Clinical research laboratories that look for antibodies in serum now wash and stain biochips by hand. That takes a technician's afternoon, and results vary with the hand. They need a benchtop immunoassay processor that takes up to five biochip cartridges, leads serum, buffer, dye conjugate and conditioning medium over each chip, and collects the waste. The chips are then read in a separate fluorescence reader. A computer controls the processor through USB-B.

Each chip carries 10 x 10 dots on 1 cm². The cartridge is used once and keeps the 54 x 86 mm card outline that the reader accepts. Conjugate and medium come in standard 15 mL conical tubes, 17 mm across and 120 mm long. The room is an ordinary indoor laboratory; serum and saline will be spilt. Laboratory staff must be able to renew worn liquid-carrying parts at the bench.

The maker is a small laboratory-instrument workshop that assembles by hand. It will pay for hard tooling only on what is thrown away.

| Item | Target or limit |
|---|---|
| Instruments a year | 30 |
| Cartridges a year | about 37,500 (five per instrument, 250 days) |
| Full run, five cartridges | about 2 h |
| Serum per cartridge | 0.3 mL |
| Buffer on board | at least 120 mL |
| Flow over a chip | 0.05 to 1 mL/min |
| Size, closed | 480 wide, 300 deep, 280 high (mm) |
| Mass, dry | 11 kg at most, one person carries it |
| Supply | 24 V, 30 W |
| Hand load on an opened cover | 60 N at its edge |
| Leaks | kept off the electrics, and caught wherever liquid is carried |
| Safety | IEC 61010-1 |
| Cost to make | €6,000 per instrument |

---

## What two hours and five cards demand

Served in turn, each card gets 120 / 5 = 24 minutes. At 1 mL/min that is 24 mL a card and 120 mL a run, which is the buffer asked for. But serum, conjugate and medium need time too. The controller therefore gives each card 6 minutes for 0.3 mL of serum at 0.05 mL/min, 3 each for 2 mL of conjugate and 2 mL of medium, 10 for 10 mL of wash, and an estimated 2 for bringing the liquids up: 24 in all. Five cards take 10 mL from each 15 mL tube; the other 5 mL are for filling the lines. One card at a time is then enough, and the pumps can be shared.

The mechanical loads come from hands: 60 N on an open cover, and an estimated 10 to 20 N to push a card onto its fluid connections.

## Where cards, pumps and bottles go

| Choice | Option | At the limits | Result |
|---|---|---|---|
| Liquid drive | Three pumps per card, 15 in all | Columns of three at 68 mm need 204 mm; there are 184 between base and deck | Loses, also on cost |
| | Three shared pumps, 20 pinch valves | One row of pumps, two rows of valves | Chosen |
| Cards | Flat, side by side | About 310 wide; with two walls and two bottle bays 468 of 480, no room for reagent valves | Loses |
| | Upright, 37 mm apart | 4 x 37 + 10 = 158 wide | Chosen |
| Bottles | On the deck | 200 + 115 = 315 high | Loses |
| | In a bay at each end, under the deck | 426 wide overall | Chosen |

Cards drop through slots in the deck. The valves face a front flap, the pumps face a rear hatch, and the electrics lie on a partition above the pumps.

## A frame that one person can carry

Base, deck and two bulkheads are 6 mm aluminium, about 1,630 cm³ x 2.7 = 4.4 kg. The same plates in steel would weigh 13 kg. Thinner steel would save mass but couldn't take M3 threads in its edges, and those threads let the box go together without welding or a casting.

## Connecting a card without a dripping joint

Four fixed needles pierce a silicone septum in the card's foot. Their tips stand 7.6 mm above the seat and the septum ends at 4.2 mm, so they pass it by 3.4 mm. An optical sensor 3.5 mm above the seat sees the card only in its last 2 mm of travel, when the needles are already through. A rebate in one edge and a matching deck slot allow one way in.

The serum well is 7 mm across. Below its plug's seat it holds π x 3.5² x 10.5 = 0.4 mL. A 0.2 mm rail on each side of the chip sets the chamber's height against the sealing film.

An acetal holder guides each card, and a leaf spring presses it to its datum face. When the lid shuts, a rib 0.5 mm above the seated heads pushes home a card left slightly high.

## Moving 0.05 to 1 mL a minute

Each pump has three rollers in a half-round race. They are 120° apart and the race spans 180°, so one always closes the hose. The gap is 16 - 14.5 = 1.5 mm for two hose walls of 2 mm together. A turn sweeps 0.785 mm² x 2π x 14.5 = 0.07 mL, or about 0.06 after the pinched lengths, so 1 mL/min needs 17 rpm.

The estimated peak torque is 0.04 N·m; a NEMA 17 stepper gives 0.28. No reducer is needed. The rotor sits directly on the 5 mm shaft, with the hose 13 mm from the motor's face, carried by the motor's own bearings. A 0.5 bar relief valve joins each pump's outlet to its inlet.

The pinch valves are normally closed and touch only the outside of the tube. Two inlets and two outlets a card make 20. Two bought 3/2 valves choose between reagents and buffer.

## Covers and the hand that leans on them

- **Lid.** 60 N at 94 mm from the pivot meets stop pins at 12 mm: 470 N, or 235 N a pin. If one pin took it all, 3 mm from its post, bending would be 470 x 3 / 6.28 = 225 MPa in a steel pin. Two 100 N springs on nylon washers give 4 faces x 100 N x 3.9 mm x 0.25 = 0.39 N·m, seven times the moment of the lid's weight, so the lid stays where it is left. Pushed back at its edge, 0.3 m above the bench, the open lid tips the instrument: 60 x 0.3 = 18 N·m against about 88 N x 0.1 m = 9 N·m about the rear feet. Two tabs under the base therefore reach out in front of the bays. An M6 hand screw through each, supplied in the box, goes into a threaded insert in the bench. Together they hold (18 - 9) / 0.24 = 38 N, and they come out without tools when the instrument is carried. Whether a laboratory allows two holes in its bench has to be asked.
- **Doors.** The open door meets the wall 25 mm behind its pivot. 60 N at its edge, 147 mm from the pivot, puts 60 x 147 / 25 = 350 N on the door's ABS shell and caps. Feet 92 mm from the middle would let a hand that presses down at that edge tip the instrument sideways: 60 x 0.19 = 11 N·m against about 88 N x 0.09 m = 8 N·m. So the front feet stand 180 mm out, under the bays, and the rear feet 123 mm. The edge is then 0.15 m outside the line between them, and 60 x 0.15 = 9 N·m meets about 88 N x 0.15 m = 13 N·m. Pushed against its stop at the top of that edge, 0.19 m above the bench, the door still tips an instrument that isn't screwed down: about 52 of the 60 N act to the rear, and 52 x 0.19 = 10 N·m meets 9 N·m about the rear feet. The bench tabs hold this too.
- **Flap.** It has no stay; it lies open on the bench on its latch bezels.

## Making 30 instruments and 37,500 cards

| Pieces | Material | Process |
|---|---|---|
| Base, deck, bulkheads, flap, bench tabs | 6061 | laser-cut, drilled in jigs, powder coated |
| Fascia, keeper, partition, pump plate, valve plate, coil shield, rear panel, hatch | 5052 | laser-cut, bent where needed |
| Door and lid shells, bands | ABS | cut flat, bent hot; shells grooved on the mill |
| Beam, holders, raceways | acetal | milled |
| Port blocks, distributors, collector | PC | milled |
| Pump flanges, lid lugs, posts | 6061 | milled; lugs and posts anodised, flanges drawn bare, to be anodised against saline |
| Rotors; rollers | 6061; acetal | turned |
| Needles, nipples | 316 tube | sawn |
| Drip tray | PETG | vacuum formed over a simple plug |
| Cartridge body; chip | PC; acrylic | injection moulded |
| Film; septum retainer | PET; PC | laser-cut |

Only the body and chip repay hard moulds. The body has 1° draft, a cored back, and slides for the well and the ports. Sheet covers follow single curves so that they need no mould.

Motors, valves, latches, hinges, bottles, septa, sensors and connectors are bought.

## Keeping water and wires apart

The partition's floor is at 124 mm, above pumps and tray. Leads from valves, pumps and sensors pass its front wall through 12 mm grommets, large enough for their plugs. Card sensors have slack so that the deck can be lifted. Station tubes are silicone, in one length from needle through valve to nipple, so there is no joint inside a valve. Supply and waste lines are PTFE with ferrules.

The lower row's coils lie under outlet tubes, so a 1 mm aluminium shield covers them. It falls 2 mm to the rear, where turned-up crests keep the water off the coils' leads and let it drop between them into the tray. At least 3 mm between coils and shield stay open to the rear for the cooling air. The upper row's coils have no shield, though the port blocks reach 16 mm behind the valve plate, over them; they need one too.

A reed switch under the deck disables pump and valve drivers when the lid opens; the valves then close by spring. A fan draws air in at the hatch, past motors and coils, and over the board.

## Building it and getting back in

Bench tabs go under the base and bulkheads on it, then the partition with its board. Pumps enter from the rear, the valve bank with its coil shield from the front, and the distributors go in after it. The deck comes down as one unit with fascia, holders, lid and beam. Rear panel, tray, hatch, flap, bottles and doors follow.

Two thumb screws free the hatch. Behind it a knurled screw releases each raceway, which swings 60° for a hose change. The tray slides out the same way. Bottles lift 1 mm out of their recesses and slide free.

## Check against the brief

| Target | Verdict |
|---|---|
| Five cartridges, card outline, 10 x 10 dots | Cartridges and dots met: five slots; 12 mm chip seat, 10.2 mm between the rails. Outline not shown: 54 x 86 mm overall, but with a head 44 mm wide and 10 mm thick on a 6 mm card; it must be tried in the reader, and the head changed if it doesn't fit |
| 2 h run | Missed with 120 mL of wash; with 50 mL, 5 x 24 = 120 min, to be tested; serving cards in turn leaves no reserve |
| 0.3 mL serum | Met: 0.4 mL |
| Buffer and tubes | Met: 150 mL bottle, two tube seats |
| 0.05 to 1 mL/min | To be tested: about 1 to 17 rpm, with roller pulsation at the low end |
| 480 x 300 x 280 | Met: 426 x 288 x 249, including bench tabs and fuse cap |
| 11 kg | Estimated 9 kg; to be weighed |
| 24 V, 30 W | Estimated 1.2 A, 29 W, with two pinch valves and two pumps at work; to be tested |
| Control through USB-B | Socket on the board, reached through the rear panel; control software to be written and tested |
| 60 N on covers | Missed where the instrument isn't screwed to the bench: the load on the lid, or at the top of an open door's edge, then tips it. To be tested: the ABS doors and the lid's bonded lugs |
| Leaks | Missed in part: see below |
| Bench renewal of worn parts | Access to the pump hoses met; access to the valve tubes, and hose life, to be tested |
| IEC 61010-1 | To be tested; the external supply and lid switch serve it. The hatch opens without a tool onto the pump rotors, and needs a switch that stops them |
| 30 instruments, 37,500 cartridges a year | Processes chosen for both; output to be tested |
| €6,000 | Not costed: parts and hours must be priced before release; shared pumps, cut plate and few moulds serve it |

The tray holds about 182 mL to the brim, against 180 mL of reagents with every container full, so even a slight slope of the bench would spill some. Its rim must rise, and with it the valve bank, whose plate ends 0.5 mm above it, and the tubes that run just above. It doesn't reach under the distributors and reagent valves in the front corridor, or under the bottles in the bays, and there is no leak sensor. That keeps the tray removable from the rear, but corridor and bays need trays of their own, whose volume and way out have to be worked out. The doors' lower caps sweep the bays' floor and leave only 21 - 14 = 7 mm under the waste bottle and 25 - 14 = 11 mm under the conical tubes, so the waste bottle must become shorter, yet hold all 180 mL, and the reagent shelf must sit higher; until then the corridor must be inspected through the flap, and the bays through their doors. The valves have no position feedback, so how the controller notices a stuck one has to be worked out. There is no heater, so the chemistry follows room temperature, and staining must be checked in a cool and a warm room.

The model that follows doesn't have the trays for corridor and bays yet, nor the drip tray's higher rim with the raised valve bank and tubes, the upper coils' shield, the pump flanges' anodising, the hatch switch, the shorter waste bottle and the higher reagent shelf. Its release waits for them, and for a timed run of five cards with the shorter wash and a check of their staining.

design.py (build123d, millimetres) builds the pieces and their assembly, and ends with product, the parts list, where each made piece names the folder of its shop programs. Its other words: bodies: what moves as one, the first standing still; joins: how the copies of a body hold; joints: a tree, each at 0 in the pose drawn; after: joints that move first; holds_by: the pair that keeps a setting, or hand, or load; stops: copies that meet at the end of a range; springs: their two ends; cables: drawn only; order: each copy with the way it comes from, and how far; show: about six seconds of the product at work; comes_out: pulls right out; in_place: wound, tied or threaded where it sits; yearly: how many are made in a year; spec: the ratings, loads, sizes and flows of such a product; drives: what moves each axis. Part 1 of 4:

FILE: design.py
"""Benchtop assay processor for five biochip cartridges: housing, cartridge dock, twenty pinch valves, three roller pumps and their control."""
from collections import namedtuple
from math import acos, asin, cos, degrees, radians, sin, sqrt, tan

from build123d import *


RIGHT, LEFT, BACK, FRONT, UP, DOWN = (1, 0, 0), (-1, 0, 0), (0, 1, 0), (0, -1, 0), (0, 0, 1), (0, 0, -1)
SIDES = (1, -1)
LOW, HIGH = (Align.CENTER, Align.CENTER, Align.MIN), (Align.CENTER, Align.CENTER, Align.MAX)
PITCH = {2: 0.4, 2.5: 0.45, 3: 0.5, 4: 0.7, 6: 1}
CLEARANCE = {2: 2.4, 2.5: 2.9, 3: 3.4, 4: 4.5}
CLINCH_HOLE = 4.2  # M3 self-clinching nut
GLUE, LEAD_IN, SEAM = 0.1, 0.4, 0.4  # a seam between two cut and coated plates
DRAFT = 1  # degrees, in the cartridge's mould

# ---- Housing
PLATE, SHEET, PANEL = 6, 2, 3
EDGE_BREAK = 0.3  # on the cut edges of base, deck, bulkheads and rear panel, which are drawn square
FOOT_D, FOOT_H = 20, 4
WALL_H, WALL_L = 184, 256
FLOOR = FOOT_H + PLATE
CEILING = FLOOR + WALL_H
TOP = CEILING + PLATE
HALF = 140
INSIDE, WALL_X = HALF - PLATE, HALF - PLATE / 2
END_X, BAY_R = 135, 78
DEPTH, EAVE = 260, 3
SILL = 9.5
WALL_SCREWS = [(s * WALL_X, y) for s in SIDES for y in (30, 130, 240)]
FEET = [(s * x, y) for s in SIDES for x, y in ((180, 35), (123, 230))]  # so far out that a hand pressing down on an open door can't tip the housing
TAB_X, TAB_W, TAB_Y, TAB_SCREWS, TAB_BORE = 157, 22, (-24, 37), (14, 30), 6.6  # M6 hand screws hold the tabs to the bench
PANEL_SCREW_Z, HATCH_SCREW_Z, REAR_LIP, REAR_PLAY = (136, 182), 70, 2, 0.3
PIN_HOLES, PIN_HOLE_D = [(11, 130), (12, 12)], 1.5
FASCIA_Z, KEEPER_LIP, KEEPER_FLANGE = 146.5, 2.5, 22
STUD_L, STUDS = 6, [(x, 170) for x in (-111, -37, 37, 111)]
KEEPER_SCREWS = [(x, 16) for x in (-100, 0, 100)]
PARTITION_Y, PARTITION_Z, PARTITION_FLANGE, FLANGE_Y, PARTITION_PLAY = 170, 124, 21, 178, 0.3
PARTITION_X, PARTITION_END, PARTITION_TOP = INSIDE - PARTITION_PLAY, WALL_L - PARTITION_PLAY, CEILING - PARTITION_PLAY
PARTITION_SCREWS = [(y, PARTITION_Z + 14) for y in (190, 232)]

# ---- Flap
HINGE_Y, HINGE_Z, KNUCKLE_D, KNUCKLE_W, HINGE_PIN = 6, 8, 6, 8, 2.5
KNUCKLE_TAIL, KNUCKLE_SCREW, SHANK_L, SHANK_DROP = 8.5, 5.5, 7, 1
HINGE_X, PIVOT_KNUCKLE_X, KNURLED_SHANK = 52, 129.5, 2.56
FLAP_W, FLAP_REACH, BARREL_REACH = 267, 137.5, SILL - HINGE_Y
FLAP_HEEL = BARREL_REACH - 0.5  # clear of the base: the open flap lies on the bench, on its latches' bezels
FLAP_FACE = HINGE_Z - KNUCKLE_D / 2
LATCH_X, LATCH_Y, LATCH_D, LATCH_H = 98.5, -94, 26, 10.5
PAWL_W, PAWL_REACH, PAWL_TRAVEL, PAWL_Z = 16, 40, 5, (2.6, 9.5)
SADDLE_W, SADDLE_L, SADDLE_H, SADDLE_T = 30, 22, 15, 1.2

# ---- Doors
SHELL, CAP, GROOVE_R, GROOVE_DEPTH = 3, 3, 0.75, 0.6
Shell = namedtuple("Shell", "r length start end grooves notch notch_w")  # a rolled sheet about z; edges, grooves and notch by their angles
DOOR_R, DOOR_GAP, DOOR_HEEL, DOOR_WASHER = 77.5, 1, 6.5, 0.8
DOOR_X = HALF + 11
DOOR_H, DOOR_FACE = WALL_H - 2 * DOOR_WASHER, HALF + DOOR_GAP - DOOR_X
DOOR_CENTRE = (END_X - DOOR_X, -sqrt((DOOR_R - DOOR_HEEL) ** 2 - (DOOR_X - END_X) ** 2))
DOOR_Y, DOOR_Z = BAY_R - DOOR_CENTRE[1], FLOOR + WALL_H / 2
DOOR_EDGE = -degrees(acos((DOOR_FACE - DOOR_CENTRE[0]) / (DOOR_R - SHELL)))
DOOR_BACK = degrees(acos((DOOR_FACE + DOOR_HEEL - DOOR_CENTRE[0]) / (DOOR_R - DOOR_HEEL)))
DOOR_SHELL = Shell(DOOR_R, DOOR_H - 2 * CAP, DOOR_EDGE, DOOR_BACK, [-82.5 + 3.3 * k for k in range(49)], (DOOR_EDGE, -74.2), 22)
DOOR_PIN, DOOR_PIN_L, PIN_LOCK_L = 4, 20, 4
BLOCK_H, BLOCK_FACE, BLOCK_BACK, BLOCK_L = 22, DOOR_FACE + 1.5, 6, 15
BAND_W, BAND_T, LONG_BAND, SHORT_BAND, LONG_BAND_Z, SHORT_BAND_Z = 10, 3, 166, 143, 16, 70
BAND_R = DOOR_R - SHELL - GLUE - BAND_T
CATCH_Y, CATCH_Z, CATCH_D = 13, 180, 14
STRIKE_W, STRIKE_H, STRIKE_T = 10, 20, 1.5
DOOR_OPEN = {1: 59, -1: 72}
DOOR_SWING = 90 + degrees(asin((DOOR_X - END_X) / (DOOR_R - DOOR_HEEL)) + acos((DOOR_R + HALF - DOOR_X) / (DOOR_R - DOOR_HEEL)))

# ---- Lid
DOCK_X, DOCK_Y = -22, 73
LID_L, LID_R, LID_CENTRE = 202, 52, (-42, -12.5)
LID_Y, LID_AXIS_H, LID_HEEL, LID_RELIEF = 122, 9.5, 0.5, 0.6
LID_Z = TOP + LID_AXIS_H
LID_BLOCK_W, LID_BLOCK_Y, LID_BLOCK_TOP, LID_NOTCH_W, LID_NOTCH_H, LID_NOTCH_Y = 20, -76.5, 10, 16, 13, -85
LID_BACK, LID_EDGE, LID_NOTCH = (degrees(asin((z - LID_CENTRE[1]) / (LID_R - SHELL))) for z in (-LID_HEEL, -LID_AXIS_H, LID_NOTCH_H - LID_AXIS_H))
LID_SHELL = Shell(LID_R, LID_L - 2 * CAP, LID_BACK, 180 - LID_EDGE, [17.7 + 5.3 * k for k in range(30)], (180 - LID_NOTCH, 180 - LID_EDGE), LID_NOTCH_W)
LID_BAND, LID_BAND_W, LID_BAND_R = 132, 20, LID_R - SHELL - GLUE - BAND_T
MAGNET_D, MAGNET_H, MAGNET_Y = 5, 10, -80.75
RIB_T, RIB_PLAY = 3, 0.5  # over the heads of seated cartridges
LUG_T, POST_T, POST_R, POST_L, POST_SCREWS = 8, 7, 4, 16.5, (-5, -12)
SHOULDER_D, SHOULDER_L, WASHER_T = 5, 20, 1
LUG_X = LID_L / 2 - CAP - LUG_T
POST_X = LUG_X - WASHER_T - POST_T / 2
LID_SPRING = SHOULDER_L - POST_T - 3 * WASHER_T  # 100 N on two nylon washers each side hold 0.39 N m, seven times the lid's weight
LID_OPEN, LID_SWING = 21, 90
STOP_D, STOP_L, STOP_R, STOP_ANGLE, STOP_PLAY = 4, 12, 12, 112, 0.3  # a pin in each post runs in a slot of the lug
STOP_AT = (STOP_R * cos(radians(STOP_ANGLE)), STOP_R * sin(radians(STOP_ANGLE)))

# ---- Dock and cartridges
STATION_PITCH = 37
STATIONS = [DOCK_X + k * STATION_PITCH for k in range(-2, 3)]
BEAM_L, BEAM_W, BEAM_H, BEAM_Z, BEAM_FLOOR, BEAM_WALL = 204, 84, 29, 121, 9, 6
SEAT_Z = BEAM_Z + BEAM_FLOOR
SUMP_X, SUMP_W, SUMP_Y, SUMP_DEPTH, SUMP_R, GUTTER_W, DRAIN_D, DRAIN_Y = 10, 12, (-35, 30), 3, 4.2, 9, 8, -25
BEAM_SCREWS = [(s * 96, -37) for s in SIDES]
PORTS = [-19 + 9 * k for k in range(4)]
PORT_BLOCK_W, PORT_BLOCK_H, PORT_GAP, PORT_SCREWS, PORT_SCREW_SINK = 11, 20, 4, (-14.5, 20), 5.5
NEEDLE_D, NEEDLE_BORE, NEEDLE_SEAT, NEEDLE_L, NEEDLE_Z, NEEDLE_GRIP = 1.2, 0.8, 1.25, 46, 91, 8  # bonded in their seats
CARD_W, CARD_T, CARD_H, CARD_CORNER, CARD_BEVEL = 54, 6, 70.5, 1.5, (0.7, 3)  # card size 54 x 86
FILM, FILM_SINK, FILM_W, FILM_Z = 0.2, 0.3, 45, (4.75, 69.75)  # the film lies under the card's face, so that no edge can catch it
HEAD_W, HEAD_T, CARTRIDGE_H = 44, 10, 86
CARD_WALL, CARD_FOOT, BOSS_W = 2, 4, 5.4
WELL_Y, WELL_D, WELL_DEPTH, WELL_SEAT, WELL_NECK, WELL_EXIT, PORT_EXIT = -14.5, 7, 14.5, 4, 2.5, 66, 9
SEPTUM_Z, SEPTUM_H, SEPTUM_WEB, SEPTUM_Y = 1.2, 3, (1.6, 0.6), sum(PORTS) / 4
RETAINER_W, RETAINER_L, RETAINER_T, RETAINER_HOLE = 4.4, 35, 1, 2.2
PLUG_SEAT, SEPTUM_PLUG, NEEDLE_ROOM = 3, 3.5, 2.4  # each plug is squeezed 14 %
CARD_KEY, SLOT_PLAY = 2.5, 0.5  # a rebate in one edge, so that a card can't go onto the needles the wrong way round
CHIP, CHIP_T, CHIP_Z, CHAMBER_H, CHIP_RAIL, CHANNEL_W, CHANNEL_DEPTH = 12, 1, 42, 0.2, 0.8, 1.5, 0.3
CHIP_RELIEF, CHIP_RELIEF_L = 0.7, 4  # room for the chip's gate vestige, either way round, outside the rails
JUNCTION_Z, BYPASS_Y, MEANDER_Y = 56, 12, 18
MEANDER_Z = (WELL_EXIT + JUNCTION_Z) / 2
CHANNELS = [  # two inlets, way over the chip, bypass, and the well's meander, which keeps its air 35 uL from the junction
    [(PORTS[0], PORT_EXIT), (PORTS[0], 20), (WELL_Y, 25), (WELL_Y, JUNCTION_Z)],
    [(PORTS[1], PORT_EXIT), (PORTS[1], 20), (WELL_Y, 25)],
    [(PORTS[2], PORT_EXIT), (PORTS[2], JUNCTION_Z)],
    [(PORTS[3], PORT_EXIT), (PORTS[3], 20), (BYPASS_Y, 25), (BYPASS_Y, JUNCTION_Z), (WELL_Y, JUNCTION_Z)],
    [(WELL_Y, WELL_EXIT), (MEANDER_Y, WELL_EXIT), (MEANDER_Y, MEANDER_Z), (WELL_Y, MEANDER_Z), (WELL_Y, JUNCTION_Z)],
]
HOLDER_W, HOLDER_H, HOLDER_BACK, HOLDER_FACE, HOLDER_PLAY = 66, CEILING - SEAT_Z, -13, 4, 0.4
HOLDER_LAND = 1.8  # guides the card's rear edge; beyond it the wall steps back as far as the deck's slot, to pass the gate's vestige
HOLDER_WINDOW, HOLDER_SCREWS, MOUTH, MOUTH_ANGLE = 36, [(-8.5, s * 22) for s in SIDES], 1, 30
SENSOR_Z, SENSOR_SLOT, SENSOR_SILL = 3.5, 8, 1  # a card covers its sensor only in the last 2 mm, when the needles are through its septum
LEAF_T, LEAF_Z, LEAF_SCREWS = 0.5, (5, 49), [(s * 30, z) for s in SIDES for z in (10, 44)]
TONGUE_W, TONGUE_L, TONGUE_ROOT, TONGUE_SLIT = 16, 28, 41, 1.5
TONGUE_ANGLE = degrees(asin((HOLDER_FACE - CARD_T / 2) / TONGUE_L))
REED_X, REED_Y, REED_SCREWS = DOCK_X + 7, 33, (-7, 7)  # the magnet's pole comes down over one blade

# ---- Valves and distributors
VALVE_PITCH = STATION_PITCH / 2
VALVE_ROWS = (65.5, 31)
VALVES = [(DOCK_X + (k - 4.5) * VALVE_PITCH, z) for z in VALVE_ROWS for k in range(10)]
VALVE_Y, VALVE_D, VALVE_HEAD, VALVE_L, VALVE_SCREW, BUTTON_D = 65.5, 14.5, 16.5, 55, 11, 10.5
PINCH_Y, PINCH_D, PINCH_BORE, PINCH_L, PINCH_GAP, VALVE_STROKE = 7, 1.6, 0.8, 16, 0.7, 1
BETWEEN_ROWS, TUBE_HOLE = sum(VALVE_ROWS) / 2, 4
SHIELD_L, SHIELD_Y, SHIELD_Z, SHIELD_T, SHIELD_CREST = 204, (88.5, 124), (43, 41), 1, 12  # between lower coils and outlet tubes, falling to the rear
VALVE_PLATE_L, VALVE_PLATE_Z, VALVE_PLATE_Y = 208, 16, VALVE_Y + VALVE_HEAD + SHEET
PILLAR, PILLAR_H, PILLAR_HOLES = 12, 73.5, (14, 62)
PILLARS = [(DOCK_X - 97, VALVE_PLATE_Y + PILLAR / 2), (DOCK_X + 97, VALVE_PLATE_Y + PILLAR / 2), (116, 34)]
SELECTOR_L, SELECTOR_W, SELECTOR_H, SELECTOR_X, SELECTOR_SCREWS = 36, 16, 10, 112, (-12, 13)
SELECTOR_Z = FLOOR + PILLAR_H + PLATE
DISTRIBUTOR, DISTRIBUTOR_H, GALLERY_D, PORT_DEPTH, FITTING_H = 12, 38, 2, 8.5, 8
NIPPLE_Z, NIPPLE_L, NIPPLE_IN = [11.5 + 4 * k for k in range(5)], 10, 4
DISTRIBUTORS = [(72.5, 40), (72.5, 54)]
COLLECTOR = (-100, 240)
SPLITTER_Y, SPLITTER_ARM, SPLITTER_ANGLE = 68, 10, 30
TRAY_H, TRAY_T, TRAY_RIM, TRAY_GRIP = 5.5, 1.6, 3.5, 9  # 1/16 inch sheet; 182 mL, more than all reagents
TRAY_CORNER, TRAY_ARMPIT, TRAY_BEND, TRAY_DRAFT, TRAY_SCRAP = 8, 3, 1.5, 5, 15  # vacuum formed
TRAY_Y = VALVE_PLATE_Y + PILLAR + 0.5
TRAY_NOSE, TRAY_HALF, TRAY_FRONT, TRAY_BACK = 175, 130, 40 - TRAY_Y, WALL_L - 1 - TRAY_Y

# ---- Pumps, all
PUMP_W, FLANGE_L, FLANGE_T, EAR, PUMP_CORNER, GASKET, PUMP_WINDOW = 56, 68, 10, 29, 4, 1, 44
FOAM, SHIM_D = 1.5, 6  # shims let the foam be squeezed by a third
MOTOR, MOTOR_L, MOTOR_TAIL, MOTOR_PILOT, SHAFT_D, SHAFT_L, SHAFT_FLAT, FLAT_L = 42.3, 39, 10, 22, 5, 24, 2, 15  # NEMA 17
MOTOR_SCREWS = [(a * 15.5, b * 15.5) for a in SIDES for b in SIDES]  # NEMA 17
RACEWAY_T, RACE_R, RACE_WALL = 9.5, 16, 6  # the hose's two walls are squeezed from 2 to 1.5
RACE_PIVOT, RACE_SHOULDER, RACE_SINK, RACE_OPEN = RACE_R + RACE_WALL, 12, 2, 60
COMB, COMB_H = (-25, -19), 9  # the flange's rib, in whose slots the hose's legs lie
HOSE_D, HOSE_BORE, HOSE_LEG, HOSE_STOP, HOSE_SLOT = 3, 1, 34, 5, 3.2
ROLLER_D, ROLLER_L, ROLLER_BORE, ROLLER_PIN, ROLLER_ORBIT, END_PLAY = 9, 6, 3.1, 3, 10, 0.3
ROLLERS = [(ROLLER_ORBIT * cos(radians(a)), ROLLER_ORBIT * sin(radians(a))) for a in (60, 180, 300)]
HOSE_R, HOSE_Z = RACE_R - HOSE_D / 2 + 0.2, FLANGE_T + ROLLER_L / 2  # drawn 0.2 into the race that it presses on
ROTOR_D, ROTOR_CORE, ROTOR_DISC, ROTOR_ROOM, ROTOR_FLOOR, SET_SCREW_Z = 31, 9, 3, 33, 6, 21
ROTOR_GROOVE = (FLANGE_T - END_PLAY, FLANGE_T + ROLLER_L + END_PLAY)
ROTOR_Z = ROTOR_GROOVE[0] - ROTOR_DISC
TEE, TEE_NUT, TEE_BRANCH, TEE_THREAD, RELIEF_D = 4, 9, 3.5, 4, 8
PUMP_NAMES, PUMP_XS, PUMP_Y, PUMP_Z = ("suction", "buffer", "conjugate"), [28 + 68 * k for k in (-1, 0, 1)], 224, 72  # side by side, facing the hatch
PUMP_PLATE_X, PUMP_PLATE_Z, PUMP_PLATE_LIP = (PUMP_XS[0] - 32, PUMP_XS[-1] + 32), 34, 21
PUMP_EARS = [(x, PUMP_Z + s * EAR) for x in PUMP_XS for s in SIDES]
PUMP_PLATE_SCREWS = [(x, PUMP_Y - 14) for x in PUMP_XS]

# ---- Bays
SHELF_T, SHELF_TAB, SHELF_R = 4, 14, 67
COLLAR, COLLAR_SINK, COLLAR_PLAY = 2.5, 1, 0.6  # each bottle and tube drops into a recess, and must be lifted to come out
SHELF_RELIEF = 5  # for the door's heel
Bay = namedtuple("Bay", "y shelf tabs screws holes hole_d hole_z")
BAYS = {1: Bay(BAY_R, 135, 40, 22, (30, 78, 126), (2.5, 2.5, 2.5), 167), -1: Bay(70, 145, 8, 19, (114,), (13,), 182)}  # left bay
Bottle = namedtuple("Bottle", "x d drop neck cap")
BUFFER, WASTE = Bottle(169.5, 49, 94, 25, 31), Bottle(172.5, 62, 123, 32, 40)
NECK_H, BOTTLE_CAP_Z = 20, 4
WASTE_SHELF_L, WASTE_SHELF_W, WASTE_INLET, PROBE_AT = 46, 48, (7, 7), (0, -6)
VIAL_X, VIAL_D, VIAL_SEAT, VIAL_DROP, VIAL_CONE, VIAL_RING, VIAL_NECK, VIAL_CAP_D = 158, 17, 17.5, 109, 21.5, 0.6, 8.5, 22  # 15 mL conical tube

# ---- Electrics, all
BOARD_L, BOARD_W, BOARD_T, BOARD_R, BOARD_Y, STANDOFF_H = 248, 74, 1.6, 2, 217, 10
BOARD_Z = PARTITION_Z + STANDOFF_H
BOARD_SCREWS = [(x, y) for x in (-119, -4, 119) for y in (185, 249)]
PLUG_H, PLUG_PITCH, POWER_PLUG_H, POWER_PITCH = 8, 2, 16, 3.96  # JST PH and VH
COIL_PLUGS = [(x + s * 5, y) for y in (196, 186) for x in STATIONS for s in (-1, 1)] + [(70, 186), (80, 186)]
LID_PLUG, FAN_PLUG, POWER_PLUG, USB_X = (-8, 224), (-62, 247), (-104, 246), -26
USB_LEGS_Y, USB_LEGS = 247.7, 12.04
SENSOR_PLUGS, DETECTOR_PLUG = [(x, 224) for x in STATIONS] + [(-110, 224)], (92, 186)
MOTOR_PLUGS, INDEX_PLUGS = [(x, 236) for x in (108, 90, 72)], [(x, 246) for x in (106, 90, 72)]
GROMMET_HOLE, GROMMET_BORE, WALL_GROMMET_BORE = 15, 12, 10  # the leads pass with their plugs on
GROMMET_Z, GROMMET_XS = 160, [*STATIONS, 89, 115]
FAN, FAN_T, FAN_AT = 40, 10, (-26, 170)
FAN_SCREWS = [(FAN_AT[0] + a * 16, FAN_AT[1] + b * 16) for a in SIDES for b in SIDES]  # 40 mm fan, holes on 32
VENT_W, VENT_PITCH, INTAKE_AT, AIRWAY_Z = 3.5, 6, (-100, 50), 183  # air comes in at the hatch, passes motors and coils, and rises over the board to the fan
INLET_Z, JACK_X, FUSE_X, SWITCH_X, FUSE_L = 172, -62, -86, -112, 30
REAR = WALL_L + SHEET


# ---- Holes: each is listed once, for the model and for the machines
Bore = namedtuple("Bore", "kind at along d depth through top top_depth", defaults=(0, 0))


def drilled(at, along, d, depth, through=True):
    return Bore("drill", at, along, d, depth, through)


def reamed(at, along, d, depth, through=True):
    return Bore("ream", at, along, d, depth, through)


def tapped(at, along, m, thread, through=False):
    return Bore("tap", at, along, m, thread, through)


def sunk(at, along, m, depth):
    """For an ISO 10642 screw."""
    return Bore("sink", at, along, CLEARANCE[m], depth, True, round(2.24 * m + 0.05, 1))


def counterbored(at, along, m, depth, top, top_depth):
    return Bore("counterbore", at, along, CLEARANCE[m], depth, True, top, top_depth)


def tap_drill(hole):
    """Diameter and depth of the hole that a tap goes into."""
    return round(hole.d - PITCH[hole.d], 2), hole.depth + (0 if hole.through else 4 * PITCH[hole.d])


def bore(holes):
    """Cuts the listed holes in the piece being built."""
    for hole in holes:
        with Locations(Plane(hole.at, z_dir=hole.along)):
            Cylinder(hole.d / 2, hole.depth, align=LOW, mode=Mode.SUBTRACT)
            if hole.kind == "tap" and not hole.through:
                Cylinder(tap_drill(hole)[0] / 2, tap_drill(hole)[1], align=LOW, mode=Mode.SUBTRACT)
            if hole.kind == "sink":
                Cone(hole.top / 2, hole.d / 2, (hole.top - hole.d) / 2, align=LOW, mode=Mode.SUBTRACT)
            if hole.kind == "counterbore":
                Cylinder(hole.top / 2, hole.top_depth, align=LOW, mode=Mode.SUBTRACT)


def lead_in(d, z, along):
    """Chamfers the mouth of a bore on the axis of the piece being built."""
    with Locations(Plane((0, 0, z), z_dir=along)):
        Cone(d / 2 + LEAD_IN, d / 2, LEAD_IN, align=LOW, mode=Mode.SUBTRACT)


def span(x0, x1, y0, y1, mode=Mode.ADD):
    """A rectangle between its sides, in the sketch being drawn."""
    with Locations(((x0 + x1) / 2, (y0 + y1) / 2)):
        Rectangle(abs(x1 - x0), abs(y1 - y0), mode=mode)


def rounds(places, d, mode=Mode.SUBTRACT):
    """Circles at the given places, in the sketch being drawn."""
    with Locations(*places):
        Circle(d / 2, mode=mode)


def turned(*profile, mode=Mode.ADD):
    """Revolves (radius, z) corners about z, in the piece being built."""
    with BuildSketch(Plane.XZ) as section:
        with BuildLine():
            Polyline(*profile, close=True)
        make_face()
    revolve(section.sketch, Axis.Z, mode=mode)


def placed(at, z_dir=UP, x_dir=None):
    return Plane(at, x_dir=x_dir, z_dir=z_dir).location


# ---- Housing
def plan():
    """The outline that base and deck share."""
    with BuildSketch() as outline:
        span(-HALF - EAVE, HALF + EAVE, BAY_R, DEPTH)
        fillet(outline.vertices().group_by(Axis.Y)[-1], EAVE)
        with Locations((0, BAY_R)):
            SlotCenterToCenter(2 * END_X, 2 * BAY_R)
    return outline.sketch


def pin_lock(side, r, z):
    """The place at r outside a door's pin, on the way to the rim."""
    way = Vector(-side * DOOR_CENTRE[0], -DOOR_CENTRE[1]).normalized()
    return Plane(Vector(side * DOOR_X, DOOR_Y, z) + r * way, z_dir=way)


PIN_TO_RIM = BAY_R - DOOR_R + DOOR_HEEL
DOOR_PIN_HOLES = [  # a slip fit and a set screw: the pin can be pushed out to take the door off
    *[reamed((s * DOOR_X, DOOR_Y, 0), UP, DOOR_PIN + 0.02, PLATE) for s in SIDES],
    *[tapped(tuple(rim.origin), tuple(-rim.z_dir), 3, PIN_TO_RIM - 1, True) for rim in (pin_lock(s, PIN_TO_RIM, PLATE / 2) for s in SIDES)],
]
BASE_HOLES = [
    *[sunk((x, y, 0), UP, 3, PLATE) for x, y in WALL_SCREWS + DISTRIBUTORS],
    *[sunk((x, y, 0), UP, 4, PLATE) for x, y in PILLARS],
    *[tapped((s * TAB_X, y, 0), UP, 4, PLATE, True) for s in SIDES for y in TAB_SCREWS],
    *DOOR_PIN_HOLES,
    *[reamed((s * (HINGE_X + KNUCKLE_W), SILL, HINGE_Z - SHANK_DROP - FOOT_H), BACK, HINGE_PIN, SHANK_L + 2, False) for s in SIDES],
]


def make_base():
    with BuildPart() as base:
        with BuildSketch():
            add(plan())
            span(-HALF - SEAM, HALF + SEAM, -1, SILL, Mode.SUBTRACT)
        extrude(amount=PLATE)
        bore(BASE_HOLES)
    return base.part


DECK_HOLDER_SCREWS = [(x + dx, DOCK_Y + dy) for x in STATIONS for dx, dy in HOLDER_SCREWS]
DECK_POST_SCREWS = [(DOCK_X + s * POST_X, LID_Y + dy) for s in SIDES for dy in POST_SCREWS]
DECK_HOLES = [
    *[sunk((x, y, PLATE), DOWN, 3, PLATE) for x, y in WALL_SCREWS + KEEPER_SCREWS + DECK_HOLDER_SCREWS],
    *[sunk((x, y, 0), UP, 3, PLATE) for x, y in DECK_POST_SCREWS],
    *[tapped((REED_X + dx, REED_Y, 0), UP, 2, PLATE, True) for dx in REED_SCREWS],
    *DOOR_PIN_HOLES,
]


def make_deck():
    with BuildPart() as deck:
        with BuildSketch():
            add(plan())
            with Locations(*[(x, DOCK_Y) for x in STATIONS]):
                RectangleRounded(CARD_T + 2 * SLOT_PLAY, CARD_W + 2 * SLOT_PLAY, 0.5, mode=Mode.SUBTRACT)
            with Locations(*[(x - CARD_T / 2, DOCK_Y - CARD_W / 2) for x in STATIONS]):
                RectangleRounded(2 * (CARD_KEY - SLOT_PLAY), 2 * (CARD_KEY - SLOT_PLAY), 0.5)
        extrude(amount=PLATE)
        bore(DECK_HOLES)
    return deck.part


def tube_holes(side):
    bay = BAYS[side]
    return [drilled((y, bay.hole_z, 0), UP, d, PLATE) for y, d in zip(bay.holes, bay.hole_d)]


def bulkhead_holes(side):
    bay, mid = BAYS[side], PLATE / 2
    return [
        *[tapped((y, z, mid), way, 3, 8) for x, y in WALL_SCREWS if x > 0 for z, way in ((FLOOR, BACK), (CEILING, FRONT))],
        *[tapped((WALL_L, z, mid), LEFT, 3, 8) for z in (HATCH_SCREW_Z, *PANEL_SCREW_Z)],
        *[sunk((y, z, mid + side * mid), (0, 0, -side), 3, PLATE) for y, z in PARTITION_SCREWS],
        *[drilled((y, z, 0), UP, PIN_HOLE_D, PLATE) for y, z in PIN_HOLES if side > 0],
        *tube_holes(side),
        *[drilled((bay.y + s * bay.screws, bay.shelf - SHELF_T / 2, 0), UP, CLEARANCE[2], PLATE) for s in SIDES],
        reamed((HINGE_Y, HINGE_Z, 0), UP, HINGE_PIN, PLATE),
        reamed((CATCH_Y, CATCH_Z, 0), UP, CATCH_D, PLATE),
    ]


def bulkhead(side):
    """Lies flat: x runs to the rear, y upward."""
    bay = BAYS[side]
    with BuildPart() as wall:
        with BuildSketch():
            span(0, WALL_L, FLOOR, CEILING)
            span(0, SILL - SEAM, FOOT_H, FLOOR)
            with Locations(*[(bay.y + s * bay.tabs, bay.shelf - SHELF_T / 2) for s in SIDES]):
                Rectangle(min(SHELF_TAB, bay.tabs) + 0.5, SHELF_T + 0.5, mode=Mode.SUBTRACT)
        extrude(amount=PLATE)
        bore(bulkhead_holes(side))
    return wall.part


def make_right_bulkhead():
    return bulkhead(1)


def make_left_bulkhead():
    return bulkhead(-1)


def make_fascia():
    """Studs are welded to its back, so that its face stays blank."""
    with BuildPart() as fascia:
        with BuildSketch():
            span(-INSIDE + SEAM, INSIDE - SEAM, FASCIA_Z, CEILING)
        extrude(amount=PANEL)
    return fascia.part


def make_keeper():
    """Carries the fascia; its lower lip stops the flap and takes the pawls."""
    with BuildPart() as keeper:
        with BuildSketch(Plane.YZ) as angle:
            span(PANEL, KEEPER_FLANGE, FASCIA_Z - KEEPER_LIP, CEILING)
            span(PANEL + SHEET, KEEPER_FLANGE, FASCIA_Z - KEEPER_LIP, CEILING - SHEET, Mode.SUBTRACT)
            fillet(angle.vertices().sort_by_distance((PANEL + SHEET, CEILING - SHEET, 0))[0], SHEET)
            fillet(angle.vertices().sort_by_distance((PANEL, CEILING, 0))[0], 2 * SHEET)
        extrude(amount=FLAP_W / 2, both=True)
        bore([drilled((x, PANEL, z), BACK, CLEARANCE[3], SHEET) for x, z in STUDS])
        bore([drilled((x, y, CEILING), DOWN, CLINCH_HOLE, SHEET) for x, y in KEEPER_SCREWS])
    return keeper.part


def wall_cutouts():
    """In the partition's front wall: grommets, and the way of the air."""
    with BuildSketch() as cutouts:
        rounds([(x, GROMMET_Z) for x in GROMMET_XS], GROMMET_HOLE, Mode.ADD)
        with Locations(*[(x, AIRWAY_Z) for x in STATIONS]), GridLocations(1, VENT_PITCH, 1, 2):
            SlotOverall(STATION_PITCH - 5, VENT_W)
    return cutouts.sketch


def shelf_cutouts():
    """In its floor: fixings, and a relief between the front bend and each side's."""
    with BuildSketch() as cutouts:
        rounds(BOARD_SCREWS, CLINCH_HOLE, Mode.ADD)
        rounds([*PUMP_PLATE_SCREWS, COLLECTOR], CLEARANCE[3], Mode.ADD)
        with Locations(*[(s * PARTITION_X, FLANGE_Y - SHEET / 2) for s in SIDES]):
            SlotOverall(6 * SHEET, SHEET)
    return cutouts.sketch


def make_partition():
    """A shelf with a front wall: the electrics lie on it, and the pumps hang under it"""
    floor = PARTITION_Z + SHEET
    with BuildPart() as partition:
        with BuildSketch(Plane.YZ) as angle:
            span(PARTITION_Y, FLANGE_Y, PARTITION_Z, PARTITION_TOP)
            span(PARTITION_Y + SHEET, FLANGE_Y, floor, PARTITION_TOP, Mode.SUBTRACT)
            fillet(angle.vertices().sort_by_distance((PARTITION_Y + SHEET, floor, 0))[0], SHEET)
            fillet(angle.vertices().sort_by_distance((PARTITION_Y, PARTITION_Z, 0))[0], 2 * SHEET)
        extrude(amount=PARTITION_X, both=True)
        with BuildSketch(Plane.XZ.offset(-PARTITION_END)) as channel:
            span(-PARTITION_X, PARTITION_X, PARTITION_Z, PARTITION_Z + PARTITION_FLANGE)
            span(-PARTITION_X + SHEET, PARTITION_X - SHEET, floor, PARTITION_TOP, Mode.SUBTRACT)
            fillet(channel.vertices().group_by(Axis.Y)[1], SHEET)
            fillet(channel.vertices().group_by(Axis.Y)[0], 2 * SHEET)
        extrude(amount=PARTITION_END - FLANGE_Y)
        extrude(Plane.XZ.offset(-PARTITION_Y) * wall_cutouts(), SHEET, dir=BACK, mode=Mode.SUBTRACT)
        extrude(Plane.XY.offset(PARTITION_Z) * shelf_cutouts(), SHEET, dir=UP, mode=Mode.SUBTRACT)
        bore([drilled((s * PARTITION_X, y, z), (-s, 0, 0), CLINCH_HOLE, SHEET) for s in SIDES for y, z in PARTITION_SCREWS])
    return partition.part


def make_rear_panel():
    with BuildPart() as panel:
        with BuildSketch() as outline:
            span(-HALF - REAR_LIP, HALF + REAR_LIP, PARTITION_Z, CEILING - REAR_PLAY)
            fillet(outline.vertices(), 1)
            rounds([(s * WALL_X, z) for s in SIDES for z in PANEL_SCREW_Z] + FAN_SCREWS, CLEARANCE[3])
            rounds([(JACK_X, INLET_Z)], 8.2)
            rounds([(FUSE_X, INLET_Z)], 12.2)
            with Locations((SWITCH_X, INLET_Z)):
                Rectangle(19.2, 12.9, mode=Mode.SUBTRACT)
            with Locations((USB_X, BOARD_Z + BOARD_T + 5.5)):
                RectangleRounded(13, 12, 0.5, mode=Mode.SUBTRACT)
            for row, length in enumerate((20, 30, 36, 36, 30, 20)):
                with Locations((FAN_AT[0], FAN_AT[1] + VENT_PITCH * (row - 2.5))):
                    SlotOverall(length, VENT_W, mode=Mode.SUBTRACT)
        extrude(amount=SHEET)
    return panel.part


def make_hatch():
    """Two thumb screws free it, and with it the pumps' hoses and the drip tray"""
    with BuildPart() as hatch:
        with BuildSketch() as outline:
            span(-HALF - REAR_LIP, HALF + REAR_LIP, FLOOR + REAR_PLAY, PARTITION_Z - SEAM)
            fillet(outline.vertices(), 1)
            rounds([(s * WALL_X, HATCH_SCREW_Z) for s in SIDES], CLEARANCE[3])
            with Locations(INTAKE_AT), GridLocations(1, VENT_PITCH, 1, 8):
                SlotOverall(50, VENT_W, mode=Mode.SUBTRACT)
        extrude(amount=SHEET)
    return hatch.part


def shelf_holes(side):
    return [tapped((0, s * BAYS[side].screws, SHELF_T / 2), RIGHT, 2, 6) for s in SIDES]


def shelf_fittings(side, bottle):
    """Tabs for the bulkhead, and the slot in which a bottle hangs by its neck."""
    with Locations(*[(-PLATE / 2 + 0.25, s * BAYS[side].tabs) for s in SIDES]):
        Rectangle(PLATE - 0.5, min(SHELF_TAB, BAYS[side].tabs))
    with Locations((bottle.x - HALF + SHELF_R / 2, 0)):
        SlotCenterToCenter(SHELF_R, bottle.neck + 0.4, mode=Mode.SUBTRACT)


def recesses(side):
    """Place and diameter of the seats of a shelf's bottle and tubes."""
    bottle = BUFFER if side > 0 else WASTE
    vials = [(VIAL_X - HALF, y - BAY_R, VIAL_CAP_D + COLLAR_PLAY) for y in BAYS[1].holes[::2] if side > 0]
    return [(bottle.x - HALF, 0, bottle.neck + 2 * COLLAR + COLLAR_PLAY), *vials]


def make_reagent_shelf():
    with BuildPart() as shelf:
        with BuildSketch() as outline:
            rounds([(END_X - HALF, 0)], 2 * SHELF_R, Mode.ADD)
            span(0, SHELF_R, -SHELF_R, SHELF_R - SHELF_RELIEF, Mode.INTERSECT)
            with Locations(*[(VIAL_X - HALF + SHELF_R / 2, y - BAY_R) for y in BAYS[1].holes[::2]]):
                SlotCenterToCenter(SHELF_R, VIAL_SEAT, mode=Mode.SUBTRACT)
            shelf_fittings(1, BUFFER)
            fillet(outline.vertices().filter_by_position(Axis.X, BUFFER.x - HALF + 0.1, SHELF_R), 1)
        extrude(amount=SHELF_T)
        bore(shelf_holes(1) + [drilled((x, y, SHELF_T), DOWN, d, COLLAR_SINK, False) for x, y, d in recesses(1)])
    return shelf.part


def make_waste_shelf():
    with BuildPart() as shelf:
        with BuildSketch() as outline:
            span(0, WASTE_SHELF_L, -WASTE_SHELF_W / 2, WASTE_SHELF_W / 2)
            shelf_fittings(-1, WASTE)
            fillet(outline.vertices().group_by(Axis.X)[-1], 2)
        extrude(amount=SHELF_T)
        bore(shelf_holes(-1) + [drilled((x, y, SHELF_T), DOWN, d, COLLAR_SINK, False) for x, y, d in recesses(-1)])
    return shelf.part


def make_foot():
    with BuildPart() as foot:
        turned((0, 0), (FOOT_D / 2, 0), (FOOT_D / 2 - 1, -FOOT_H), (0, -FOOT_H))
    return foot.part


TAB_HOLES = [*[sunk((0, y, 0), UP, 4, PANEL) for y in TAB_SCREWS], drilled((0, TAB_Y[0] + 10, 0), UP, TAB_BORE, PANEL)]


def make_bench_tab():
    """Reaches out in front of a bay, where a hand screw holds it to the bench"""
    with BuildPart() as tab:
        with BuildSketch() as outline:
            span(-TAB_W / 2, TAB_W / 2, *TAB_Y)
            fillet(outline.vertices(), 3)
        extrude(amount=PANEL)
        bore(TAB_HOLES)
    return tab.part


# ---- Flap, drawn lying open
KNUCKLES_X = [s * x for x in (HINGE_X, PIVOT_KNUCKLE_X) for s in SIDES]
FLAP_HOLES = [sunk((x, HINGE_Y - KNUCKLE_SCREW, 0), UP, 2.5, PANEL) for x in KNUCKLES_X]


def make_flap():
    with BuildPart() as flap:
        with BuildSketch() as outline:
            span(-FLAP_W / 2, FLAP_W / 2, HINGE_Y - FLAP_REACH, HINGE_Y + FLAP_HEEL)
            fillet(outline.vertices(), 0.5)
            rounds([(s * LATCH_X, LATCH_Y) for s in SIDES], LATCH_D + 0.5)
        extrude(amount=PANEL)
        bore(FLAP_HOLES)
    return flap.part


def make_knuckle():
    """The half of a hinge that is screwed to the flap."""
    r = KNUCKLE_D / 2
    with BuildPart() as knuckle:
        with BuildSketch(Plane.YZ):
            Polygon((-KNUCKLE_TAIL, -r), (0, -r), (0, r - 1), (-KNUCKLE_TAIL, r - 2.2), align=None)
            Circle(r)
            Circle(HINGE_PIN / 2 + 0.03, mode=Mode.SUBTRACT)
        extrude(amount=KNUCKLE_W / 2 - 0.1, both=True)
        bore([drilled((0, -KNUCKLE_SCREW, -r), UP, 2.5, KNUCKLE_D)])
    return knuckle.part


def make_right_hinge_barrel():
    """The fixed half: its pin points along z, its knurled shank along y."""
    with BuildPart() as barrel:
        Cylinder(KNUCKLE_D / 2 - 0.1, KNUCKLE_W)
        Cylinder(HINGE_PIN / 2, 1.5 * KNUCKLE_W, align=LOW)
        with Locations((-SHANK_DROP, BARREL_REACH / 2, 0)):
            Box(3.4, BARREL_REACH, KNUCKLE_W)
        with Locations(Plane((-SHANK_DROP, BARREL_REACH, 0), z_dir=BACK)):
            Cylinder(KNURLED_SHANK / 2, SHANK_L, align=LOW)
    return barrel.part


def make_left_hinge_barrel():
    return mirror(make_right_hinge_barrel(), Plane.XZ)


def make_pivot_pin():
    with BuildPart() as pin:
        r, shank = HINGE_PIN / 2, KNURLED_SHANK / 2
        turned((0, -PLATE + 0.5), (shank - 0.3, -PLATE + 0.5), (shank, -PLATE + 1), (shank, 0), (2, 0), (2, 0.5), (r, 0.5), (r, KNUCKLE_W + 0.5), (0, KNUCKLE_W + 0.5))
    return pin.part


PAWL_TAIL, PAWL_HOOK, BEZEL_THREAD, BEZEL_H = -2, 3, 24, 5


def make_latch_cup():
    """Flush slam latch; the origin lies on the flap's inner face."""
    with BuildPart() as cup:
        r = LATCH_D / 2
        turned((r - 2.2, -BEZEL_H), (BEZEL_THREAD / 2, -BEZEL_H), (BEZEL_THREAD / 2, 0), (r, 0), (r, LATCH_H - 1), (r - 1, LATCH_H), (3.5, LATCH_H),
               (3.5, SADDLE_H - SADDLE_T), (0, SADDLE_H - SADDLE_T), (0, 0.5), (r - 2.2, 0.5))
        with BuildSketch(Plane.XY.offset(0.5)):
            span(-PAWL_W / 2 - 1.2, PAWL_W / 2 + 1.2, -r - 5, 0)
        extrude(amount=LATCH_H - 0.5)
        with BuildSketch(Plane.XY.offset(PAWL_Z[0] - 0.1)):
            span(-PAWL_W / 2 - 0.1, PAWL_W / 2 + 0.1, -PAWL_REACH, PAWL_TAIL + PAWL_TRAVEL)
        extrude(amount=PAWL_Z[1] - PAWL_Z[0] + 0.2, mode=Mode.SUBTRACT)
        with BuildSketch():
            span(-5.1, 5.1, PAWL_TAIL - PAWL_HOOK, PAWL_TAIL + PAWL_TRAVEL)
        extrude(amount=PAWL_Z[0], mode=Mode.SUBTRACT)
        bore([drilled((0, 0, SADDLE_H), DOWN, 4, SADDLE_H - PAWL_Z[1])])
    return cup.part


def make_latch_bezel():
    with BuildPart() as bezel:
        r, inside = LATCH_D / 2, BEZEL_THREAD / 2
        turned((inside, -BEZEL_H), (r + 1, -BEZEL_H), (r + 2, 1 - BEZEL_H), (r + 2, -PANEL), (r, -PANEL), (r, 0), (inside, 0))
    return bezel.part


def make_latch_pawl():
    with BuildPart() as pawl:
        low, high = PAWL_Z
        with BuildSketch(Plane.YZ):
            Polygon((-PAWL_REACH, low), (PAWL_TAIL, low), (PAWL_TAIL, high), (-PAWL_REACH + 8, high), (-PAWL_REACH, low + 0.5), align=None)
        extrude(amount=PAWL_W / 2, both=True)
        with BuildSketch(Plane.XY.offset(low)):
            span(-5, 5, PAWL_TAIL - PAWL_HOOK, PAWL_TAIL)
        extrude(amount=-low - PANEL - 1)
    return pawl.part


def make_latch_saddle():
    with BuildPart() as saddle:
        with BuildSketch(Plane.XZ) as section:
            span(-SADDLE_W / 2, SADDLE_W / 2, 0, SADDLE_H)
            span(-SADDLE_W / 2 + SADDLE_T, SADDLE_W / 2 - SADDLE_T, 0, SADDLE_H - SADDLE_T, Mode.SUBTRACT)
            fillet(section.vertices().group_by(Axis.Y)[1], SADDLE_T)
            fillet(section.vertices().group_by(Axis.Y)[-1], 2 * SADDLE_T)
        extrude(amount=SADDLE_L / 2, both=True)
        bore([drilled((0, 0, SADDLE_H), DOWN, CLEARANCE[4], SADDLE_T)])
    return saddle.part


# ---- Doors: the origin is on the pivot, at half height
def door_outline():
    with BuildSketch() as outline:
        rounds([DOOR_CENTRE], 2 * DOOR_R, Mode.ADD)
        span(DOOR_FACE, DOOR_R, -2 * DOOR_R, DOOR_R, Mode.INTERSECT)
        fillet(outline.vertices().sort_by(Axis.Y)[-1], DOOR_HEEL)
    return outline.sketch


def sweep_round(inside, outside, width, start, end, mode=Mode.ADD):
    """A piece of a ring about z between two angles, in the piece being built."""
    with BuildSketch(Plane.XZ.rotated((0, 0, start))) as section:
        span(inside, outside, -width / 2, width / 2)
    revolve(section.sketch, Axis.Z, end - start, mode=mode)


def grooved(size):
    with BuildPart() as shell:
        sweep_round(size.r - SHELL, size.r, size.length, size.start, size.end)
        sweep_round(size.r - 2 * SHELL, size.r + SHELL, size.notch_w, *size.notch, Mode.SUBTRACT)
        with Locations(*[Rot(0, 0, angle) * Pos(size.r - GROOVE_DEPTH + GROOVE_R, 0) for angle in size.grooves]):
            Cylinder(GROOVE_R, size.length + 2, mode=Mode.SUBTRACT)
    return shell.part


def make_door_shell():
    return grooved(DOOR_SHELL)


def make_door_cap():
    with BuildPart() as cap:
        with BuildSketch():
            add(door_outline())
            rounds([(0, 0)], CLEARANCE[DOOR_PIN])
        extrude(amount=CAP / 2, both=True)
    return cap.part


DOOR_BLOCK_HOLES = [reamed((0, 0, BLOCK_H / 2), DOWN, DOOR_PIN + 0.1, BLOCK_H)]


def make_door_block():
    with BuildPart() as block:
        with BuildSketch() as outline:
            rounds([DOOR_CENTRE], 2 * (DOOR_R - SHELL - GLUE), Mode.ADD)
            span(BLOCK_FACE, BLOCK_BACK, -BLOCK_L, BLOCK_L, Mode.INTERSECT)
            fillet(outline.vertices(), 0.5)
        extrude(amount=BLOCK_H / 2, both=True)
        bore(DOOR_BLOCK_HOLES)
    return block.part


def band(r, width, angle):
    with BuildPart() as hoop:
        sweep_round(r, r + BAND_T, width, -angle / 2, angle / 2)
    return hoop.part


def make_long_band():
    return band(BAND_R, BAND_W, LONG_BAND)


def make_short_band():
    return band(BAND_R, BAND_W, SHORT_BAND)


def make_strike_plate():
    with BuildPart() as plate:
        with BuildSketch():
            RectangleRounded(STRIKE_W, STRIKE_H, 0.5)
        extrude(amount=STRIKE_T)
    return plate.part


def make_catch():
    """Round press-in magnetic catch with two pole plates; its three barbs are drawn as the hole flattens them."""
    face, r = DOOR_X + BLOCK_FACE - STRIKE_T - HALF, CATCH_D / 2
    barbs = [corner for z in (-5.5, -3.8, -2.1) for corner in ((r - 0.2, z), (r + 0.05, z + 0.7), (r + 0.05, z + 1.4), (r - 0.2, z + 1.4))]
    with BuildPart() as catch:
        turned((0, -10), (r - 0.7, -10), (r - 0.2, -9), *barbs, (r - 0.2, 0), (r + 1, 0), (r + 1, face - 0.3), (0, face - 0.3))
        with GridLocations(1, 3.5, 1, 2):
            Box(13, 1.2, face, align=LOW)
    return catch.part


# ---- Lid: the origin is on the pivot; sketches run to the rear and upward
def lid_outline():
    """The shut lid rests on its front edge; toward the pivot it stays clear of the deck."""
    heel = LID_CENTRE[0] + sqrt(LID_R ** 2 - (LID_HEEL + LID_CENTRE[1]) ** 2)
    with BuildSketch() as outline:
        rounds([LID_CENTRE], 2 * LID_R, Mode.ADD)
        Polygon((-2 * LID_R, -LID_AXIS_H), (LID_NOTCH_Y, -LID_AXIS_H), (-0.5, LID_RELIEF - LID_AXIS_H), (heel, -LID_HEEL), (heel, LID_R), (-2 * LID_R, LID_R),
                align=None, mode=Mode.INTERSECT)
    return outline.sketch


def make_lid_shell():
    return grooved(LID_SHELL)


def make_lid_band():
    return band(LID_BAND_R, LID_BAND_W, LID_BAND)


def make_lid_rib():
    """Presses every cartridge home as the lid shuts"""
    half, top = LID_L / 2 - CAP - GLUE, LID_CENTRE[1] + LID_R - SHELL - GLUE
    with BuildPart() as rib:
        with BuildSketch():
            span(-half, half, SEAT_Z + CARTRIDGE_H + RIB_PLAY - LID_Z, top)
            span(-LID_BAND_W / 2 - 2 * GLUE, LID_BAND_W / 2 + 2 * GLUE, top - BAND_T - GLUE, top, Mode.SUBTRACT)
        extrude(amount=RIB_T)
    return rib.part


MAGNET_SEAT = [drilled((0, MAGNET_Y, -LID_AXIS_H), UP, MAGNET_D + 0.3, MAGNET_H + 0.2, False)]


def make_lid_block():
    """Closes and bridges the finger notch from behind, and carries the magnet."""
    with BuildPart() as block:
        with BuildSketch(Plane.YZ):
            rounds([LID_CENTRE], 2 * (LID_R - SHELL - GLUE), Mode.ADD)
            span(-2 * LID_R, LID_BLOCK_Y, -LID_AXIS_H, LID_BLOCK_TOP, Mode.INTERSECT)
        extrude(amount=LID_BLOCK_W / 2, both=True)
        with BuildSketch(Plane.XY.offset(-LID_AXIS_H)), Locations((0, LID_NOTCH_Y - LID_NOTCH_W / 2)):
            RectangleRounded(LID_NOTCH_W, LID_NOTCH_W, 3)
        extrude(amount=LID_NOTCH_H, mode=Mode.SUBTRACT)
        bore(MAGNET_SEAT)
    return block.part


def make_lid_cap():
    with BuildPart() as cap:
        extrude(lid_outline(), CAP)
    return cap.part


LUG_HOLES = [tapped((0, 0, LUG_T), DOWN, 4, LUG_T, True)]


def make_lid_lug():
    with BuildPart() as lug:
        with BuildSketch() as outline:
            add(lid_outline())
            rounds([LID_CENTRE], 2 * (LID_R - SHELL - GLUE), Mode.INTERSECT)
            span(-18, LID_R, 1 - LID_AXIS_H, 17, Mode.INTERSECT)
            fillet(outline.vertices(), 1)
            with BuildLine() as way:  # the slot's lower end is the open stop; its upper end stays clear of the pin
                CenterArc((0, 0), STOP_R, STOP_ANGLE - 2, LID_SWING + 2 - degrees(STOP_PLAY / STOP_R))
            SlotArc(way.line.edge(), STOP_D + 2 * STOP_PLAY, mode=Mode.SUBTRACT)
        extrude(amount=LUG_T)
        bore(LUG_HOLES)
    return lug.part


POST_BORES = [reamed((*at, POST_T / 2), DOWN, d, POST_T) for at, d in (((0, 0), SHOULDER_D + 0.1), (STOP_AT, STOP_D - 0.02))]
POST_HOLES = [tapped((y, -LID_AXIS_H, 0), BACK, 3, 7) for y in POST_SCREWS]


def make_lid_post():
    """The lid's rear edge swings under the eye, clear of the foot"""
    heel = -LID_HEEL - 1
    with BuildPart() as post:
        with BuildSketch() as outline:
            span(-POST_L, heel, -LID_AXIS_H, 1.5)
            SlotCenterPoint((STOP_AT[0] / 2, STOP_AT[1] / 2), STOP_AT, 2 * POST_R)
            fillet(outline.vertices().sort_by_distance((-POST_L, 1.5, 0))[0], 1)
            fillet([outline.vertices().sort_by_distance(corner)[0] for corner in ((-POST_R - 1, 1.5, 0), (heel, -POST_R, 0))], 2)
        extrude(amount=POST_T / 2, both=True)
        bore(POST_BORES + POST_HOLES)
    return post.part


def shoulder_screw(length, head=9, height=4):
    """The origin is the shoulder's end face."""
    with BuildPart() as screw:
        turned((0, -6), (2, -6), (2, 0), (SHOULDER_D / 2, 0), (SHOULDER_D / 2, length), (head / 2, length), (head / 2, length + height), (0, length + height))
        hexagon(2.5, length + height, -2.5, Mode.SUBTRACT)
    return screw.part


# ---- Dock
BEAM_STATIONS = [x - DOCK_X for x in STATIONS]
BEAM_HOLES = [
    *[drilled((x, y, 0), UP, NEEDLE_D + 0.2, BEAM_FLOOR) for x in BEAM_STATIONS for y in PORTS],
    *[tapped((x, y, 0), UP, 2.5, BEAM_FLOOR, True) for x in BEAM_STATIONS for y in PORT_SCREWS],
    *[drilled((x + dx, dy, 0), UP, CLEARANCE[3], BEAM_FLOOR) for x in BEAM_STATIONS for dx, dy in HOLDER_SCREWS],
    *[drilled((x + SUMP_X, DRAIN_Y, 0), UP, DRAIN_D, BEAM_FLOOR) for x in BEAM_STATIONS[:-1]],
    *[tapped((x, y, 0), UP, 2, 5) for x, y in BEAM_SCREWS],
]

SUMPS = [(x + SUMP_X - SUMP_W / 2, x + SUMP_X + SUMP_W / 2, *SUMP_Y) for x in BEAM_STATIONS]
GUTTER = (SUMPS[0][0], SUMPS[-1][1], SUMP_Y[0], SUMP_Y[0] + GUTTER_W)


def make_beam():
    """A trough that carries the holders. A spill or a rinse runs into the sump beside each card, and falls from four drains in front of the valves into the drip tray."""
    with BuildPart() as beam:
        Box(BEAM_L, BEAM_W, BEAM_H, align=LOW)
        with BuildSketch(Plane.XY.offset(BEAM_FLOOR)):
            RectangleRounded(BEAM_L - 2 * BEAM_WALL, BEAM_W - 2 * BEAM_WALL, 7)
        extrude(amount=BEAM_H, mode=Mode.SUBTRACT)
        with BuildSketch(Plane.XY.offset(BEAM_FLOOR)):
            for x0, x1, y0, y1 in [*SUMPS, GUTTER]:
                with Locations(((x0 + x1) / 2, (y0 + y1) / 2)):
                    RectangleRounded(x1 - x0, y1 - y0, SUMP_R)
        extrude(amount=-SUMP_DEPTH, mode=Mode.SUBTRACT)
        with Locations(*[(x, (BEAM_W - BEAM_WALL) / 2, BEAM_FLOOR + SENSOR_SILL) for x in BEAM_STATIONS]):
            Box(SENSOR_SLOT, BEAM_WALL, BEAM_H, align=LOW, mode=Mode.SUBTRACT)
        bore(BEAM_HOLES)
    return beam.part


LEAF_HOLES = [tapped((HOLDER_FACE, y, z), LEFT, 2, 5.5) for y, z in LEAF_SCREWS]
HOLDER_HOLES = [
    *[tapped((x, y, z), way, 3, 8) for x, y in HOLDER_SCREWS for z, way in ((0, UP), (HOLDER_H, DOWN))],
    tapped((0, HOLDER_W / 2, SENSOR_Z), FRONT, 4, (HOLDER_W - CARD_W - HOLDER_PLAY) / 2, True),
]


def make_holder():
    side = (CARD_W + HOLDER_PLAY) / 2
    with BuildPart() as holder:
        with BuildSketch():
            span(HOLDER_BACK, HOLDER_FACE, -HOLDER_W / 2, HOLDER_W / 2)
            span(-CARD_T / 2, HOLDER_FACE, -side, side, Mode.SUBTRACT)
            span(HOLDER_LAND - CARD_T / 2, HOLDER_FACE, 0, CARD_W / 2 + SLOT_PLAY, Mode.SUBTRACT)
        extrude(amount=HOLDER_H)
        with BuildSketch(Plane.XY.offset(HOLDER_H - MOUTH / tan(radians(MOUTH_ANGLE)))):  # the mouth is wider than the deck's slot
            span(-CARD_T / 2, 2 * HOLDER_FACE, -side, side)
        with BuildSketch(Plane.XY.offset(HOLDER_H)):
            span(-CARD_T / 2 - MOUTH, 2 * HOLDER_FACE, -side - MOUTH, side + MOUTH)
        loft(ruled=True, mode=Mode.SUBTRACT)
        with BuildSketch(Plane.YZ), Locations((0, HOLDER_H / 2)):
            RectangleRounded(HOLDER_WINDOW, HOLDER_WINDOW, 6)
        extrude(amount=HOLDER_BACK, mode=Mode.SUBTRACT)
        bore(LEAF_HOLES + HOLDER_HOLES)
    return holder.part


def leaf_blank():
    """The retaining spring in the flat, with the slit that frees its tongue."""
    with BuildSketch() as blank:
        span(-HOLDER_W / 2, HOLDER_W / 2, *LEAF_Z)
        fillet(blank.vertices(), 2)
        span(-TONGUE_W / 2 - TONGUE_SLIT, TONGUE_W / 2 + TONGUE_SLIT, TONGUE_ROOT - TONGUE_L - TONGUE_SLIT, TONGUE_ROOT + 2, Mode.SUBTRACT)
        span(-TONGUE_W / 2, TONGUE_W / 2, TONGUE_ROOT - TONGUE_L, TONGUE_ROOT + 2)
        rounds(LEAF_SCREWS, CLEARANCE[2])
    return blank.sketch


def make_retaining_spring():
    """Shuts the holder's channel and presses the card onto its datum face"""
    with BuildPart() as leaf:
        with BuildSketch():
            add(leaf_blank())
            span(-TONGUE_W / 2, TONGUE_W / 2, TONGUE_ROOT - TONGUE_L, TONGUE_ROOT, Mode.SUBTRACT)
        extrude(amount=LEAF_T)
        tip, dip = TONGUE_ROOT - TONGUE_L * cos(radians(TONGUE_ANGLE)), -TONGUE_L * sin(radians(TONGUE_ANGLE))
        with BuildSketch(Plane.YZ):
            Polygon((tip, dip), (TONGUE_ROOT, 0), (TONGUE_ROOT, LEAF_T), (tip, dip + LEAF_T), align=None)
        extrude(amount=TONGUE_W / 2, both=True)
    return leaf.part


PORT_BLOCK_HOLES = [
    *[drilled((0, y, PORT_BLOCK_H), DOWN, NEEDLE_SEAT, NEEDLE_GRIP, False) for y in PORTS],
    *[drilled((0, y, 0), UP, 1.6, PORT_BLOCK_H - NEEDLE_GRIP, False) for y in PORTS],
    *[counterbored((0, y, 0), UP, 2.5, PORT_BLOCK_H, 5, PORT_SCREW_SINK) for y in PORT_SCREWS],
]


def make_port_block():
    with BuildPart() as block:
        with BuildSketch():
            RectangleRounded(PORT_BLOCK_W, CARD_W, 1)
        extrude(amount=PORT_BLOCK_H)
        bore(PORT_BLOCK_HOLES)
    return block.part


def make_needle():
    with BuildPart() as needle:
        Cylinder(NEEDLE_D / 2, NEEDLE_L + NEEDLE_D, align=LOW)
        Hole(NEEDLE_BORE / 2)
        split(bisect_by=Plane((0, 0, NEEDLE_L), z_dir=(-1, 0, 1)), keep=Keep.BOTTOM)
    return needle.part


# ---- Cartridge: stands on its lower edge, channels toward -x
CARD_FACE = -CARD_T / 2 + FILM_SINK
CROSS_HOLES = [drilled((CARD_FACE, y, z), RIGHT, CHANNEL_W, -CARD_FACE, False) for y, z in [(y, PORT_EXIT) for y in PORTS] + [(WELL_Y, WELL_EXIT)]]


def drafted(outline, root, tip, mode=Mode.ADD, nose=0):
    """A prism along x that narrows by the mould's draft from its root to its tip, where a core is rounded; in the piece being built."""
    way = RIGHT if tip > root else LEFT
    with BuildPart() as prism:
        extrude(Plane.YZ.offset(root) * outline, abs(tip - root), dir=way)
        draft(prism.faces().filter_by(Axis.X, reverse=True), Plane((root, 0, 0), z_dir=way), DRAFT)
        if nose:
            fillet(prism.faces().sort_by(Axis((0, 0, 0), way))[-1].edges(), nose)
    add(prism.part, mode=mode)
